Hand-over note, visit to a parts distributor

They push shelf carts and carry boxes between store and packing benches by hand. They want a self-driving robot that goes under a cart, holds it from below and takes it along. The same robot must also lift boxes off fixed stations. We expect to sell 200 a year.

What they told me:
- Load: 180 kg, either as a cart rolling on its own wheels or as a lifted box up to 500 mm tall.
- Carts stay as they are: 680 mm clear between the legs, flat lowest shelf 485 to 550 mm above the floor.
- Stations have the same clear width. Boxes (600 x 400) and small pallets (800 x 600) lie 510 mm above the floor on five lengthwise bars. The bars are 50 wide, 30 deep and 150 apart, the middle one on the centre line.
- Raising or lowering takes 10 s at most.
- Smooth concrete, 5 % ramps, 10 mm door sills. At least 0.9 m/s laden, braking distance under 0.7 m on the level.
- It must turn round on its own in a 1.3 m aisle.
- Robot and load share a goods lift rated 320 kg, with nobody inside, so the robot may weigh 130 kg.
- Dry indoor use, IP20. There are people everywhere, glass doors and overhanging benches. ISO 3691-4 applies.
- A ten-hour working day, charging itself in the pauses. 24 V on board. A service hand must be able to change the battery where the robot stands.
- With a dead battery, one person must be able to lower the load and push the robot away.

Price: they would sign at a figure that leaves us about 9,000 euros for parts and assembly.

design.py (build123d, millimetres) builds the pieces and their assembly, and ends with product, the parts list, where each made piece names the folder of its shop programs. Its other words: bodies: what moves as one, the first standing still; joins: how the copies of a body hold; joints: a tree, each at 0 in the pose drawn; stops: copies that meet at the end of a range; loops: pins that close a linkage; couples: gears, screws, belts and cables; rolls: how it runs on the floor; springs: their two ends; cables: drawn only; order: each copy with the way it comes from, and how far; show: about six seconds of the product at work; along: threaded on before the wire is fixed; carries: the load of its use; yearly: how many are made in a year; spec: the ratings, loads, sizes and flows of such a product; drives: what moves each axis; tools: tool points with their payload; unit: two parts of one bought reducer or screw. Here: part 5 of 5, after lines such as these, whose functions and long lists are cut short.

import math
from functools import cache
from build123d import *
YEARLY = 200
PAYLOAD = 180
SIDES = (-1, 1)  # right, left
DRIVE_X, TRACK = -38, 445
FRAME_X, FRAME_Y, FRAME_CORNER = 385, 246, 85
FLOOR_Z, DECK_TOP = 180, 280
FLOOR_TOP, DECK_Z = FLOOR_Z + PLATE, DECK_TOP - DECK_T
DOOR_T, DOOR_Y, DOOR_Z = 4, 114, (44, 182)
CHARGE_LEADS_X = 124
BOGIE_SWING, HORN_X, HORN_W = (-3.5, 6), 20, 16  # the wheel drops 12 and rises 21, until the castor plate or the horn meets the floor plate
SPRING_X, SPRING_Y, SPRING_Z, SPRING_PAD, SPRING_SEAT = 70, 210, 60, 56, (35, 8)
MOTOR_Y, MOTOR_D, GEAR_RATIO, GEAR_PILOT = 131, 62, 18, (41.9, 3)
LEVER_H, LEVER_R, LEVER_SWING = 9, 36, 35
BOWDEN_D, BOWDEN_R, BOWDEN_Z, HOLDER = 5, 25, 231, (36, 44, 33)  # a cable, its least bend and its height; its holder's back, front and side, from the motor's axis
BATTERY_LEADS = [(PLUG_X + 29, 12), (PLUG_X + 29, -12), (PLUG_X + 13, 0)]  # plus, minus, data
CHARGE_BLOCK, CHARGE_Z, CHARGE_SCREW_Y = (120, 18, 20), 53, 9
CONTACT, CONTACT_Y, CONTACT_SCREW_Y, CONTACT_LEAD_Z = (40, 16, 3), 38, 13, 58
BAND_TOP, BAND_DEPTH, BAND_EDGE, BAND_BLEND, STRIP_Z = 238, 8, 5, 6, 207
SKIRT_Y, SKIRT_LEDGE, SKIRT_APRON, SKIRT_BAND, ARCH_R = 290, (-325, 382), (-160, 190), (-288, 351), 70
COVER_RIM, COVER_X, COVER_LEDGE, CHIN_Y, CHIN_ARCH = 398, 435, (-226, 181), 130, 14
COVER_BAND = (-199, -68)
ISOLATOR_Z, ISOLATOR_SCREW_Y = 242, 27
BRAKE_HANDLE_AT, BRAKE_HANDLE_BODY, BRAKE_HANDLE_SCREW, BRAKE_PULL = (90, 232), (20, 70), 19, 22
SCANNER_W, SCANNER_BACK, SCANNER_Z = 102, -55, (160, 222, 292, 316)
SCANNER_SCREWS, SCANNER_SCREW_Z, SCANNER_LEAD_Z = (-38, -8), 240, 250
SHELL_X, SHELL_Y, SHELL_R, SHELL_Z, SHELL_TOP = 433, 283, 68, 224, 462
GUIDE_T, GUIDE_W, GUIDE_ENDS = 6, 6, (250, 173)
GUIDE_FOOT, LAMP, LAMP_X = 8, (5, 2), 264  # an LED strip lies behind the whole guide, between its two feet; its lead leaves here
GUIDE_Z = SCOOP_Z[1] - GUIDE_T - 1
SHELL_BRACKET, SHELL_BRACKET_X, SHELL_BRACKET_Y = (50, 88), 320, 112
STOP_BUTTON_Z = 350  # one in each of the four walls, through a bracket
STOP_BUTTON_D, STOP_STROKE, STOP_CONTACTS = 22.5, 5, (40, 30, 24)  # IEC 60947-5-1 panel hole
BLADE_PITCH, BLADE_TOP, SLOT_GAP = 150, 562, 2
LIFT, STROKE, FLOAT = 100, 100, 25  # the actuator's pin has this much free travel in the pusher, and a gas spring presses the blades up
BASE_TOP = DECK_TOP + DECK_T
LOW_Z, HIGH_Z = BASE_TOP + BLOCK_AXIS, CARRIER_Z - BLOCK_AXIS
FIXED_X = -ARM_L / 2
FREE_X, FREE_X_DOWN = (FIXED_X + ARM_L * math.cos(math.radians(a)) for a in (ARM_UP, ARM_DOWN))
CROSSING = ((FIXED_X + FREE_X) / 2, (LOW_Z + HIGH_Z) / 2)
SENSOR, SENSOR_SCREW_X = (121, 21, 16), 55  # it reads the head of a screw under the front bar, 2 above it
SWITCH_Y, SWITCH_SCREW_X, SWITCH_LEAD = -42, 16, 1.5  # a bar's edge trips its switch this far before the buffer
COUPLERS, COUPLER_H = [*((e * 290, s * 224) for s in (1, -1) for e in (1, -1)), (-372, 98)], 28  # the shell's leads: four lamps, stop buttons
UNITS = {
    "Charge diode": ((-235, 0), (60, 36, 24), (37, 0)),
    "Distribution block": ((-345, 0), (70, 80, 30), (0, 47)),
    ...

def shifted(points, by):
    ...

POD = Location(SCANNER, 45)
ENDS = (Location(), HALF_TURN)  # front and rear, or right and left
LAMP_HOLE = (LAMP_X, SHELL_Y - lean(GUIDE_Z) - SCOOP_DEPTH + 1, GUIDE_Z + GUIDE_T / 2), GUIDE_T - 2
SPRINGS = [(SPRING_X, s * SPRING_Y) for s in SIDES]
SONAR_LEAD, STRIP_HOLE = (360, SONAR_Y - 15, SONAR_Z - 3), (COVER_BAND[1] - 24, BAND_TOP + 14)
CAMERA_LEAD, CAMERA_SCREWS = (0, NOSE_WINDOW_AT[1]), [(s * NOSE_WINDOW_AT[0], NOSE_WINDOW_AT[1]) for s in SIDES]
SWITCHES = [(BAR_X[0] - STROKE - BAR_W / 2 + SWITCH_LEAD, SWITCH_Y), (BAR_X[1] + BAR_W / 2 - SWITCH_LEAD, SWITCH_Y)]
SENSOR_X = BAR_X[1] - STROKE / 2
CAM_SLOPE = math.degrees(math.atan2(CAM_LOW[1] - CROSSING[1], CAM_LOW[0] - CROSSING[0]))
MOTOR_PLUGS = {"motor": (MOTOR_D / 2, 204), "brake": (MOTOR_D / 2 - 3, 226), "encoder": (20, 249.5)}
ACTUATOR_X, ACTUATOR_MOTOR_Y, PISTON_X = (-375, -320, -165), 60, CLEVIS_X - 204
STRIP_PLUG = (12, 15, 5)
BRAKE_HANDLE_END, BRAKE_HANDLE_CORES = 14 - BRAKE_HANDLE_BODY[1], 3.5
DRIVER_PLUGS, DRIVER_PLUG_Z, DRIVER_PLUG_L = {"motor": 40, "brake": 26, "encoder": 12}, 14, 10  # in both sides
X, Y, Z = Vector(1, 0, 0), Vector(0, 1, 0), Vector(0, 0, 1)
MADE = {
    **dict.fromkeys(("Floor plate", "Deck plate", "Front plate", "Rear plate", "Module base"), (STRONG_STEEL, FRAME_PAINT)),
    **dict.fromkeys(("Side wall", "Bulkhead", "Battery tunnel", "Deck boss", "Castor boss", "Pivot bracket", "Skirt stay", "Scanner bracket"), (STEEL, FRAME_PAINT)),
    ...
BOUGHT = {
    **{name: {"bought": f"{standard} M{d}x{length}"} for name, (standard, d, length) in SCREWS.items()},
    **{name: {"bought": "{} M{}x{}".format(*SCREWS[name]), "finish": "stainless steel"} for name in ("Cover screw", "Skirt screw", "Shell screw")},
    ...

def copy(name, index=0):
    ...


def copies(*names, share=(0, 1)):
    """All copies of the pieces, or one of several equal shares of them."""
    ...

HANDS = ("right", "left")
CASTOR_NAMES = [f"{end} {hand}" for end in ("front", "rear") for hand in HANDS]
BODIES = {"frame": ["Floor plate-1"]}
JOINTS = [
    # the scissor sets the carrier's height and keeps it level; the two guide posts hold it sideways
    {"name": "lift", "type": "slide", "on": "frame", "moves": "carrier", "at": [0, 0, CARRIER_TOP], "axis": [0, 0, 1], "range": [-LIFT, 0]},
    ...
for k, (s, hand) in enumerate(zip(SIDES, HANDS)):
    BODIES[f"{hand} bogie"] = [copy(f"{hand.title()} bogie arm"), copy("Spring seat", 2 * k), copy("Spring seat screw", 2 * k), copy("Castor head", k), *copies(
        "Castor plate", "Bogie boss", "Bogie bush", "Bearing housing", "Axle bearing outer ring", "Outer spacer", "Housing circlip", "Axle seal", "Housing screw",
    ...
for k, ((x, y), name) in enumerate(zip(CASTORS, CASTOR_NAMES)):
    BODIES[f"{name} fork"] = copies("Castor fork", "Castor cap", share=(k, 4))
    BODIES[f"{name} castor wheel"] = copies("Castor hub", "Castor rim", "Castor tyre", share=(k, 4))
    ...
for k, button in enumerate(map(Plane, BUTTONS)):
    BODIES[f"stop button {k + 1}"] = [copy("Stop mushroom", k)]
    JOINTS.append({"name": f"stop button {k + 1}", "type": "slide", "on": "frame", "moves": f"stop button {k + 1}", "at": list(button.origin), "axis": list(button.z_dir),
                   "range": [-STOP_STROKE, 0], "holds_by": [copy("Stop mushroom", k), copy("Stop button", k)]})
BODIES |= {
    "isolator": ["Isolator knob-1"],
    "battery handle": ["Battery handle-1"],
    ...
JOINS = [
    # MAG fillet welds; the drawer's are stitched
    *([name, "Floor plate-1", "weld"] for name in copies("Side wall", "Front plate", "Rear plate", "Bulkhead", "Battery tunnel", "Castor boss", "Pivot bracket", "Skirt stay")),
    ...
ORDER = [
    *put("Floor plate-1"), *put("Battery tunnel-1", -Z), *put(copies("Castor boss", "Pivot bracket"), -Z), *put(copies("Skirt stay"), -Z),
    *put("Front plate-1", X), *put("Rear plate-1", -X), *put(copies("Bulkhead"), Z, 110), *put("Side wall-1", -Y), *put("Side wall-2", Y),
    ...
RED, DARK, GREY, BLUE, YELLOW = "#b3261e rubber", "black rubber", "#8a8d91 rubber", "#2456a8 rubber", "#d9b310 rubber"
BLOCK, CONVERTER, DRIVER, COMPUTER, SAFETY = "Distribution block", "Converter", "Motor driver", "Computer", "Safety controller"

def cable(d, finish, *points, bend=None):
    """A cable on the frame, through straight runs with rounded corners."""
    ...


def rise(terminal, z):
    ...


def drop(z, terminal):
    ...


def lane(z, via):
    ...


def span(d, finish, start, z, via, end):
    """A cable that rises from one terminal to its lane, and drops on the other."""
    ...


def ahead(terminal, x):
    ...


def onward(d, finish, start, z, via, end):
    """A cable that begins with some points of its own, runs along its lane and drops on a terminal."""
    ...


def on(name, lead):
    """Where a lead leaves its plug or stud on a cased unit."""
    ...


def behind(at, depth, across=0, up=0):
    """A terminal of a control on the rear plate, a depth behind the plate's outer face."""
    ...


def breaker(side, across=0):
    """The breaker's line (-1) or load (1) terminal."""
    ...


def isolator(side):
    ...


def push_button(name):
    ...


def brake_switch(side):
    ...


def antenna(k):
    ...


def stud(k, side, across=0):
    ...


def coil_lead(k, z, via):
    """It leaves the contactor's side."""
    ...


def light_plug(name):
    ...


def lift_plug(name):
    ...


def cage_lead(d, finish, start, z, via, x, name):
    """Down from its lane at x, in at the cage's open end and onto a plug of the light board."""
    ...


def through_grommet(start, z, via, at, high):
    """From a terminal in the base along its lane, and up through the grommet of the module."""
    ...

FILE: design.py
def lift_lead(d, finish, start, z, via, at, high, name):
    return cable(d, finish, *through_grommet(start, z, via, at, high), *drop(high, lift_plug(name)))


def from_motor(k, part, across, run):
    """A free loop from a plug of the gearmotor, which swings with its bogie, to the start of a fixed run."""
    reach, z = MOTOR_PLUGS[part]
    return run | {"through": [[f"{HANDS[k]} bogie", [DRIVE_X + reach + 8, SIDES[k] * (MOTOR_Y + across), z], [1, 0, 0]], *run["through"]]}


def motor_lead(k, part, d, finish, across=0):
    (x, _), (_, width, _), _ = UNITS[DRIVER]
    return from_motor(k, part, across, cable(d, finish, *((x + DRIVER_PLUGS[part], SIDES[k] * (width / 2 + DRIVER_PLUG_L + y), FLOOR_TOP + DRIVER_PLUG_Z) for y in (3, 0))))


def speed_lead(k, z, via):
    """The encoder's second lead."""
    return from_motor(k, "encoder", 5, onward(4, YELLOW, [], z, [(60, SIDES[k] * 115), *via], on(SAFETY, f"{HANDS[k]} encoder")))


def scanner_lead(k, unit, z, via):
    """Its safety lead or, under that in the same bush, its Ethernet lead."""
    d, finish, up = (6, YELLOW, 3) if unit == SAFETY else (5, BLUE, -3.5)
    start = [(ENDS[k] * POD * Pos(x, 0, SCANNER_LEAD_Z + up)).position for x in (SCANNER_BACK, -130)]
    return onward(d, finish, start, z, via, on(unit, f"{('front', 'rear')[k]} scanner"))


def bowden_cable(k, via):
    """From the brake handle to a lever, through a free loop that rolls as the bogie swings; sheath and wire are drawn as one"""
    s, bogie, (back, front, side) = SIDES[k], f"{HANDS[k]} bogie", HOLDER
    start, y = behind(BRAKE_HANDLE_AT, -BRAKE_HANDLE_END, up=-s * BRAKE_HANDLE_CORES), MOTOR_Y + side
    run = cable(BOWDEN_D, DARK, *ahead(start, -289), *via, (DRIVE_X + front, s * (y + 2 * BOWDEN_R), BOWDEN_Z), bend=BOWDEN_R)
    run["through"][0][0] = "brake handle"
    run["through"] += [[bogie, [DRIVE_X + front + BOWDEN_R, s * (y + BOWDEN_R), BOWDEN_Z], [0, -s, 0]], [bogie, [DRIVE_X + front, s * y, BOWDEN_Z], [-1, 0, 0]],
                       [bogie, [DRIVE_X + back, s * y, BOWDEN_Z], [-1, 0, 0]], [f"{HANDS[k]} brake lever", [DRIVE_X + 4, s * (MOTOR_Y + LEVER_R), BOWDEN_Z], [-1, 0, 0]]]
    return run


def sonar_lead(e, s, z, name):
    x, y, low = SONAR_LEAD
    return onward(3, DARK, [(e * FRAME_X, s * y, low), *rise((e * x, s * y, low), z)], z, [], on(COMPUTER, f"{name} sonar"))


def charge_lead(s, finish, z, via, end):
    y = s * CONTACT_Y
    return onward(4.5, finish, [*ahead((FRAME_X + DOOR_T + CHARGE_BLOCK[2], y, CONTACT_LEAD_Z), 300), *rise((CHARGE_LEADS_X, 4 * s, 100), z)], z, via, end)


def battery_lead(k):
    return *BATTERY_LEADS[k], FLOOR_Z


def shell_lead(d, finish, k, *points):
    """From a coupler to the shell, with a loop on which the shell is raised until a hand gets under it."""
    return cable(d, finish, *rise((*COUPLERS[k], BASE_TOP + COUPLER_H), LOOP_Z), *points)


def end_strip_lead(e, z, x, name):
    out, y = e * (COVER_RIM + STRIP_OUT), e * sum(COVER_BAND) / 2
    start = [*rise((out, y, STRIP_TOP), STRIP_HOLE[1]), *ahead((out, e * STRIP_HOLE[0], STRIP_HOLE[1]), e * 366)]
    return cage_lead(4, GREY, start, z, [], x, f"{name} strip")


def side_strip_lead(k, z, via, x):
    start = (-SIDES[k] * sum(SKIRT_BAND) / 2, SIDES[k] * (FRAME_Y + STRIP_OUT), STRIP_TOP)
    return cage_lead(4, GREY, rise(start, z), z, via, x, f"{HANDS[k]} strip")


def lamp_leads(k):
    """From the lift board to a coupler, and from there to its lamp."""
    (x, y), z = COUPLERS[k], BASE_TOP + 6
    e, s = math.copysign(1, x), math.copysign(1, y)
    past = 312 + 3 * e
    top, riser = GUIDE_Z + GUIDE_T / 2, s * (LAMP_HOLE[0][1] - 15)
    loop = [(x, riser, LOOP_Z), (x - 100 * e, riser, LOOP_Z), (x - 100 * e, riser, LOOP_Z + 30), (e * LAMP_X, riser, LOOP_Z + 30), (e * LAMP_X, riser, top)]
    run = lane(z, [(past, y)] if e > 0 else [(past, s * 208), (-200, s * 208), (-240, y)])
    return [cable(4, GREY, *rise(lift_plug(f"lamp {k + 1}"), z + 20), (past, s * 88, z + 20), (past, s * 150, z), *run, (x + 8, y, z)),
            shell_lead(3, GREY, k, *loop, (e * LAMP_X, s * (LAMP_HOLE[0][1] - 1), top))]


STRIP_TOP, STRIP_OUT = STRIP_Z + STRIP_PLUG[1], BAND_DEPTH + 2.6
LOOP_Z, BUTTON_X, BUTTON_Y = BASE_TOP + COUPLER_H + 15, 16 - SHELL_X, SHELL_Y - 16
BUTTON_SIDE, BUTTON_FOOT = STOP_CONTACTS[0] / 2, STOP_BUTTON_Z - STOP_CONTACTS[1] / 2 - 0.5
SWITCH_Z, FLAT_Z, STOP_LANE = BASE_TOP + 15, BASE_TOP + 5, COUPLERS[-1][1]
SPEAKER_LEAD = (*shifted([(20, 20)], UNITS["Speaker"][0])[0], FLOOR_TOP + UNITS["Speaker"][1][2])

# Battery rail, 24 V (29.4 V full), 50 A: battery > drawer plug > breaker > isolator > distribution block, in 10 mm2 wire.
# The charging contacts, with their leads soldered on behind, join it ahead of breaker and isolator, through the charge diode and its 30 A fuse.
# The diode keeps them dead off the dock, and the isolator cuts off charger and battery alike.
# Drive rail, 24 V, 26 A rated and 52 A for seconds: distribution block > two contactors in series > motor driver, and back to the block's second bus,
# whose 10 A fuse feeds the lift board's power stage. The driver precharges its capacitors from its logic supply before the contactors close.
# Control rail, 24 V regulated, 6 A: distribution block (10 A fuse) > converter > computer, router, safety controller with its scanners, light board,
# and the logic of motor driver and lift board. It stays on through a stop, so that wheels and lift keep their counts.
# USB rail, 5 V, 3 A: computer > camera, four sonars and the inertial sensor. The lift board and the light board each make their own 5 V, 1 A.
# Right and left motor (13 A, 26 A peak), brake (0.5 A) and encoder: channel 1 and 2 of the motor driver, by three plugged leads a side.
# Each encoder's second lead goes to the safety controller, which allows 0.95 m/s ahead and 0.3 m/s astern, and switches the scanners' fields by speed.
# Lift actuator (7 A): the relays and the MOSFET of the lift board; its Hall feedback, the height sensor and both limit switches: inputs of that board.
# Corner lamps (4 x 50 mA): its lamp output. Under a cart the gas spring presses with 500 to 700 N and follows the floor by 12 each way; the board moves
# the actuator's pin after it to the middle of its slot, also on the way, and has the computer stop the robot if the pin comes to an end of the slot.
# Both scanners and the chain of four stop buttons: two-channel inputs of the safety controller, whose outputs hold the contactor coils and enable the driver and its
# brake outputs; a trip stops the wheels on the driver's ramp of 0.7 m/s2, then cuts the drive rail and closes the brakes. After a stop button it waits for the reset button.
# The range data of both scanners: an Ethernet lead each to the computer, which maps and steers by them.
# Brake switch: distribution block (2 A fuse) > switch > driver, which passes it to both brakes and blocks its bridges.
# With no battery the brake handle on the rear plate releases them; its switch is an input of the safety controller, which keeps the drives off while it is out.
# Power button: an input of the computer. Light strips and speaker: outputs of the light board. Both antennas: coaxial leads to the router.
# Battery protection board, driver, safety controller, router and both boards: data leads to the computer. There is no fan.
# A lead is drawn as one line with all its cores, without the ties that hold it to plates and walls
# The drawer plug is drawn as one nose; both poles and the data pins lie inside it
# Each keyed plug is drawn as one with its socket
CABLES = [
    # battery and drive rails
    onward(6, RED, ahead(breaker(-1, -3.5), -325), 206, [], battery_lead(0)),
    cable(6, RED, *ahead(breaker(1), -305), *ahead(isolator(-1), -305)[::-1]),
    onward(6, RED, [isolator(1)], ISOLATOR_Z, [], on(BLOCK, "plus in")),
    span(6, DARK, battery_lead(1), 240, [], on(BLOCK, "minus in")),
    charge_lead(1, RED, 229, [(-160, 5)], on("Charge diode", "in")),
    onward(4.5, RED, ahead(breaker(-1, 3.5), -325), 229, [], on("Charge diode", "out")),
    charge_lead(-1, DARK, 236, [(-215, -35)], on(BLOCK, "charge minus")),
    span(6, RED, on(BLOCK, "plus out"), 266, [], stud(0, -1)),
    span(6, RED, stud(0, 1), 246, [], stud(1, -1)),
    span(6, RED, stud(1, 1, 2.5), 246, [(-115, -110)], on(DRIVER, "plus")),
    span(4, RED, stud(1, 1, -2.5), 239, [], on(BLOCK, "switched")),
    span(6, DARK, on(BLOCK, "minus out"), 246, [], on(DRIVER, "minus")),
    lift_lead(6, DARK, on(BLOCK, "lift"), 261, [], (0, 5), 324, "supply"),
    onward(3, GREY, ahead(brake_switch(-1), -360), 236, [(-345, 25)], on(BLOCK, "brake release")),
    onward(3, GREY, ahead(brake_switch(1), -360), 231, [], on(DRIVER, "brake release")),
    *(motor_lead(k, *lead) for k in range(2) for lead in (("motor", 7, DARK), ("brake", 3, GREY), ("encoder", 4, BLUE, -5))),

    # control rail
    span(5, DARK, on(BLOCK, "converter"), 259, [], on(CONVERTER, "input")),
    span(4, DARK, on(CONVERTER, "computer"), 246, [], on(COMPUTER, "supply")),
    span(4, DARK, on(CONVERTER, "safety controller"), 256, [(-65, 75), (85, 95)], on(SAFETY, "supply")),
    span(3.5, DARK, on(CONVERTER, "router"), 232, [], on("Router", "supply")),
    span(3.5, DARK, on(CONVERTER, "driver"), 236, [], on(DRIVER, "logic")),
    cage_lead(4, DARK, rise(on(CONVERTER, "light board"), 239), 239, [(-105, 105)], 117, "supply"),
    lift_lead(3.5, DARK, on(CONVERTER, "lift board"), 250, [(-150, 115)], (6, 11), 332, "logic"),

    # data
    span(3.5, GREY, battery_lead(2), 244, [], on(COMPUTER, "battery")),
    span(3.5, GREY, on("Inertial sensor", "data"), 260, [], on(COMPUTER, "inertial sensor")),
    span(3.5, GREY, on(DRIVER, "data"), 244, [], on(COMPUTER, "driver")),
    span(4, BLUE, on(SAFETY, "data"), 246, [], on(COMPUTER, "safety controller")),
    span(4, BLUE, on("Router", "data"), 246, [], on(COMPUTER, "router")),
    cage_lead(3, GREY, rise(on(COMPUTER, "light board"), 243), 243, [], 128, "data"),
    lift_lead(3.5, GREY, on(COMPUTER, "lift board"), 248, [], (5, -9), 314, "data"),
    scanner_lead(0, COMPUTER, 256, [(275, 60)]), scanner_lead(1, COMPUTER, 260, [(-30, -90), (145, -80)]),
    onward(3.5, DARK, ahead((FRAME_X, *CAMERA_LEAD), 370), 252, [], on(COMPUTER, "camera")),
    sonar_lead(1, -1, 243, "front right"), sonar_lead(1, 1, 243, "front left"), sonar_lead(-1, -1, 260, "rear right"), sonar_lead(-1, 1, 248, "rear left"),
    onward(3, GREY, ahead(push_button("power"), -360), 243, [(150, -70)], on(COMPUTER, "power button")),
    *(onward(3, DARK, ahead(antenna(k), 355), z, [], on("Router", f"antenna {k + 1}")) for k, z in enumerate((229, 236))),

    # safety circuits
    scanner_lead(0, SAFETY, 253, []), scanner_lead(1, SAFETY, 256, [(120, 105)]),
    cable(3, YELLOW, behind(BRAKE_HANDLE_AT, 55, -BRAKE_HANDLE_BODY[0] / 2), behind(BRAKE_HANDLE_AT, 55, -28), (-265, -125, 245), (115, 90, 261),
          *drop(262, on(SAFETY, "brake handle"))),
    speed_lead(0, 254, []), speed_lead(1, 244, [(95, 145)]),
    coil_lead(0, 255, [(160, 115)]), coil_lead(1, 241, [(80, 10)]),
    span(3.5, YELLOW, on(SAFETY, "driver"), 243, [], on(DRIVER, "enable")),
    onward(3, YELLOW, ahead(push_button("reset"), -360), 247, [(55, 90)], on(SAFETY, "reset")),
    cable(4, YELLOW, *through_grommet(on(SAFETY, "stop buttons"), 270, [], (-9, 6), 303), (222, STOP_LANE, 303), *ahead((180, STOP_LANE, FLAT_Z), COUPLERS[-1][0] + 8)),
    shell_lead(4, YELLOW, -1, (-386, 170, LOOP_Z), (BUTTON_X, 170, LOOP_Z - 12), *drop(LOOP_Z - 12, (BUTTON_X, STOP_LANE, BUTTON_FOOT))),
    cable(4, YELLOW, *lane(STOP_BUTTON_Z, [(BUTTON_X, SHELL_BRACKET_Y + BUTTON_SIDE), (BUTTON_X, 238), (-385, BUTTON_Y), (-SHELL_BRACKET_X - BUTTON_SIDE, BUTTON_Y)])),
    cable(4, YELLOW, *lane(STOP_BUTTON_Z, [(BUTTON_SIDE - SHELL_BRACKET_X, BUTTON_Y), (385, BUTTON_Y), (-BUTTON_X, 238), (-BUTTON_X, BUTTON_SIDE - SHELL_BRACKET_Y)])),
    cable(4, YELLOW, *lane(STOP_BUTTON_Z, [(-BUTTON_X, -SHELL_BRACKET_Y - BUTTON_SIDE), (-BUTTON_X, -238), (385, -BUTTON_Y), (SHELL_BRACKET_X + BUTTON_SIDE, -BUTTON_Y)])),

    # lights and sound
    side_strip_lead(0, 252, [(30, -235)], 136), side_strip_lead(1, 251, [], 128), end_strip_lead(1, 248, 314, "front"), end_strip_lead(-1, 250, 120, "rear"),
    span(4, GREY, light_plug("speaker"), 221, [], SPEAKER_LEAD),
    *(lead for k in range(4) for lead in lamp_leads(k)),

    # lift
    cable(5, DARK, *rise(lift_plug("actuator"), 310), (266, ACTUATOR_MOTOR_Y, 310), *ahead((235, ACTUATOR_MOTOR_Y, 294), ACTUATOR_X[1] + 115)),
    cable(3.5, BLUE, *rise(lift_plug("feedback"), 306), (262, -17, 306), *ahead((235, -17, FLAT_Z), ACTUATOR_X[2])),
    cable(3, GREY, *rise(lift_plug("low switch"), 304), (262, -23, 304), *ahead((235, -23, FLAT_Z), -60), *ahead((-95, SWITCH_Y, SWITCH_Z), SWITCHES[0][0] + 9)),
    cable(3, GREY, *rise(lift_plug("high switch"), 304), (262, -49, 304), (222, -49, SWITCH_Z), *ahead((200, SWITCH_Y, SWITCH_Z), SWITCHES[1][0] + 9)),

    cable(3.5, BLUE, *rise(lift_plug("height"), 316), (262, -4, 316), *ahead((220, 0, FLAT_Z + 2), SENSOR_X + SENSOR[0] / 2)),

    # brake release
    bowden_cable(0, [(-280, -214, BOWDEN_Z)]), bowden_cable(1, [(-291, -50, 216), (-291, 214, 225), (-130, 214, BOWDEN_Z)]),
]

product = {
    "name": "Autonomous cart mover",
    "yearly": YEARLY,
    "pieces": {name: {"folder": name.lower().replace(" ", "_"), "material": material, "finish": finish} for name, (material, finish) in MADE.items()} | BOUGHT,
    "bodies": BODIES,
    "joins": JOINS,
    "joints": JOINTS,
    "loops": [
        {"between": ["outer arms", "carrier"], "at": [FIXED_X, 0, HIGH_Z], "axis": [0, 1, 0]},
        {"between": ["frame", "outer arms"], "type": "slot", "at": [FREE_X, 0, LOW_Z], "axis": [0, 1, 0], "along": [1, 0, 0]},
        {"between": ["carrier", "inner arms"], "type": "slot", "at": [FREE_X, 0, HIGH_Z], "axis": [0, 1, 0], "along": [1, 0, 0]},
        {"between": ["pusher", "outer arms"], "type": "slot", "at": [CROSSING[0], 0, CROSSING[1]], "axis": [0, 1, 0], "along": list(X.rotate(Axis.Y, -CAM_SLOPE))},
    ],
    "stops": [
        {"joint": "pusher", "at": -STROKE, "between": ["Slotted bar-1", "Buffer-1"]},
        {"joint": "pusher", "at": 0, "between": ["Push bar-1", "Buffer-2"]},
        *({"joint": "float", "at": end, "between": ["Clevis pin-1", "Slotted bar-1"]} for end in (-FLOAT, 0)),
        *({"joint": f"{hand} bogie", "at": end, "between": [stop, "Floor plate-1"]}
          for k, hand in enumerate(HANDS) for end, stop in zip(BOGIE_SWING, (copy("Castor plate", k), copy(f"{hand.title()} bogie arm")))),
    ],
    "springs": [{"copy": copy("Bogie spring", k), "from": ["frame", [*SPRINGS[k], FLOOR_Z]], "to": [f"{hand} bogie", [*SPRINGS[k], SPRING_Z]]} for k, hand in enumerate(HANDS)],
    "couples": [
        *({"follows": f"{hand} rotor", "drive": f"{hand} wheel", "ratio": s * GEAR_RATIO, "between": [copy("Motor rotor", k), copy("Gearbox output", k)], "unit": True}
          for k, (s, hand) in enumerate(zip(SIDES, HANDS))),
        *({"follows": f"{hand} brake lever", "drive": "brake handle", "ratio": LEVER_SWING / BRAKE_PULL, "cable": True} for hand in HANDS),
    ],
    "drives": [
        *({"joint": f"{hand} wheel", "by": [copy("Motor stator", k), copy("Motor rotor", k)], "rated": 12, "peak": 24, "speed": 1000, "brake": True} for k, hand in enumerate(HANDS)),
        {"joint": "pusher", "by": ["Actuator case-1", "Actuator rod-1"], "rated": 3500, "peak": 3500, "speed": 15, "brake": True},
    ],
    "rolls": {"along": [1, 0, 0], "wheels": [*([f"{hand} wheel", copy("Drive tyre", k)] for k, hand in enumerate(HANDS)),
                                             *([f"{name} castor wheel", copy("Castor tyre", k)] for k, name in enumerate(CASTOR_NAMES))]},
    "tools": [{"on": "Carrier plate-1", "at": [0, 0, BLADE_TOP], "payload_kg": PAYLOAD}],
    "carries": [{"on": copies("Blade"), "newtons": round(PAYLOAD * 9.81)}],
    "cables": CABLES,
    "order": ORDER,
    "show": [
        {"light": True, "seconds": 0.5},
        {"move": {"float": -FLOAT}, "seconds": 0.3},
        {"move": {"pusher": -STROKE}, "seconds": 1.2},
        {"move": {"roll": 600}, "seconds": 1.3},
        {"move": {"pusher": 0}, "seconds": 1.2},
        {"move": {"float": 0}, "seconds": 0.3},
        {"move": {"roll": 1200}, "seconds": 1.3},
    ],
    "spec": {"grams": 115000, "volts": 24, "ip": 20, "run_hours": 10},  # the mass is an estimate: 70 kg of base and 45 of module
}
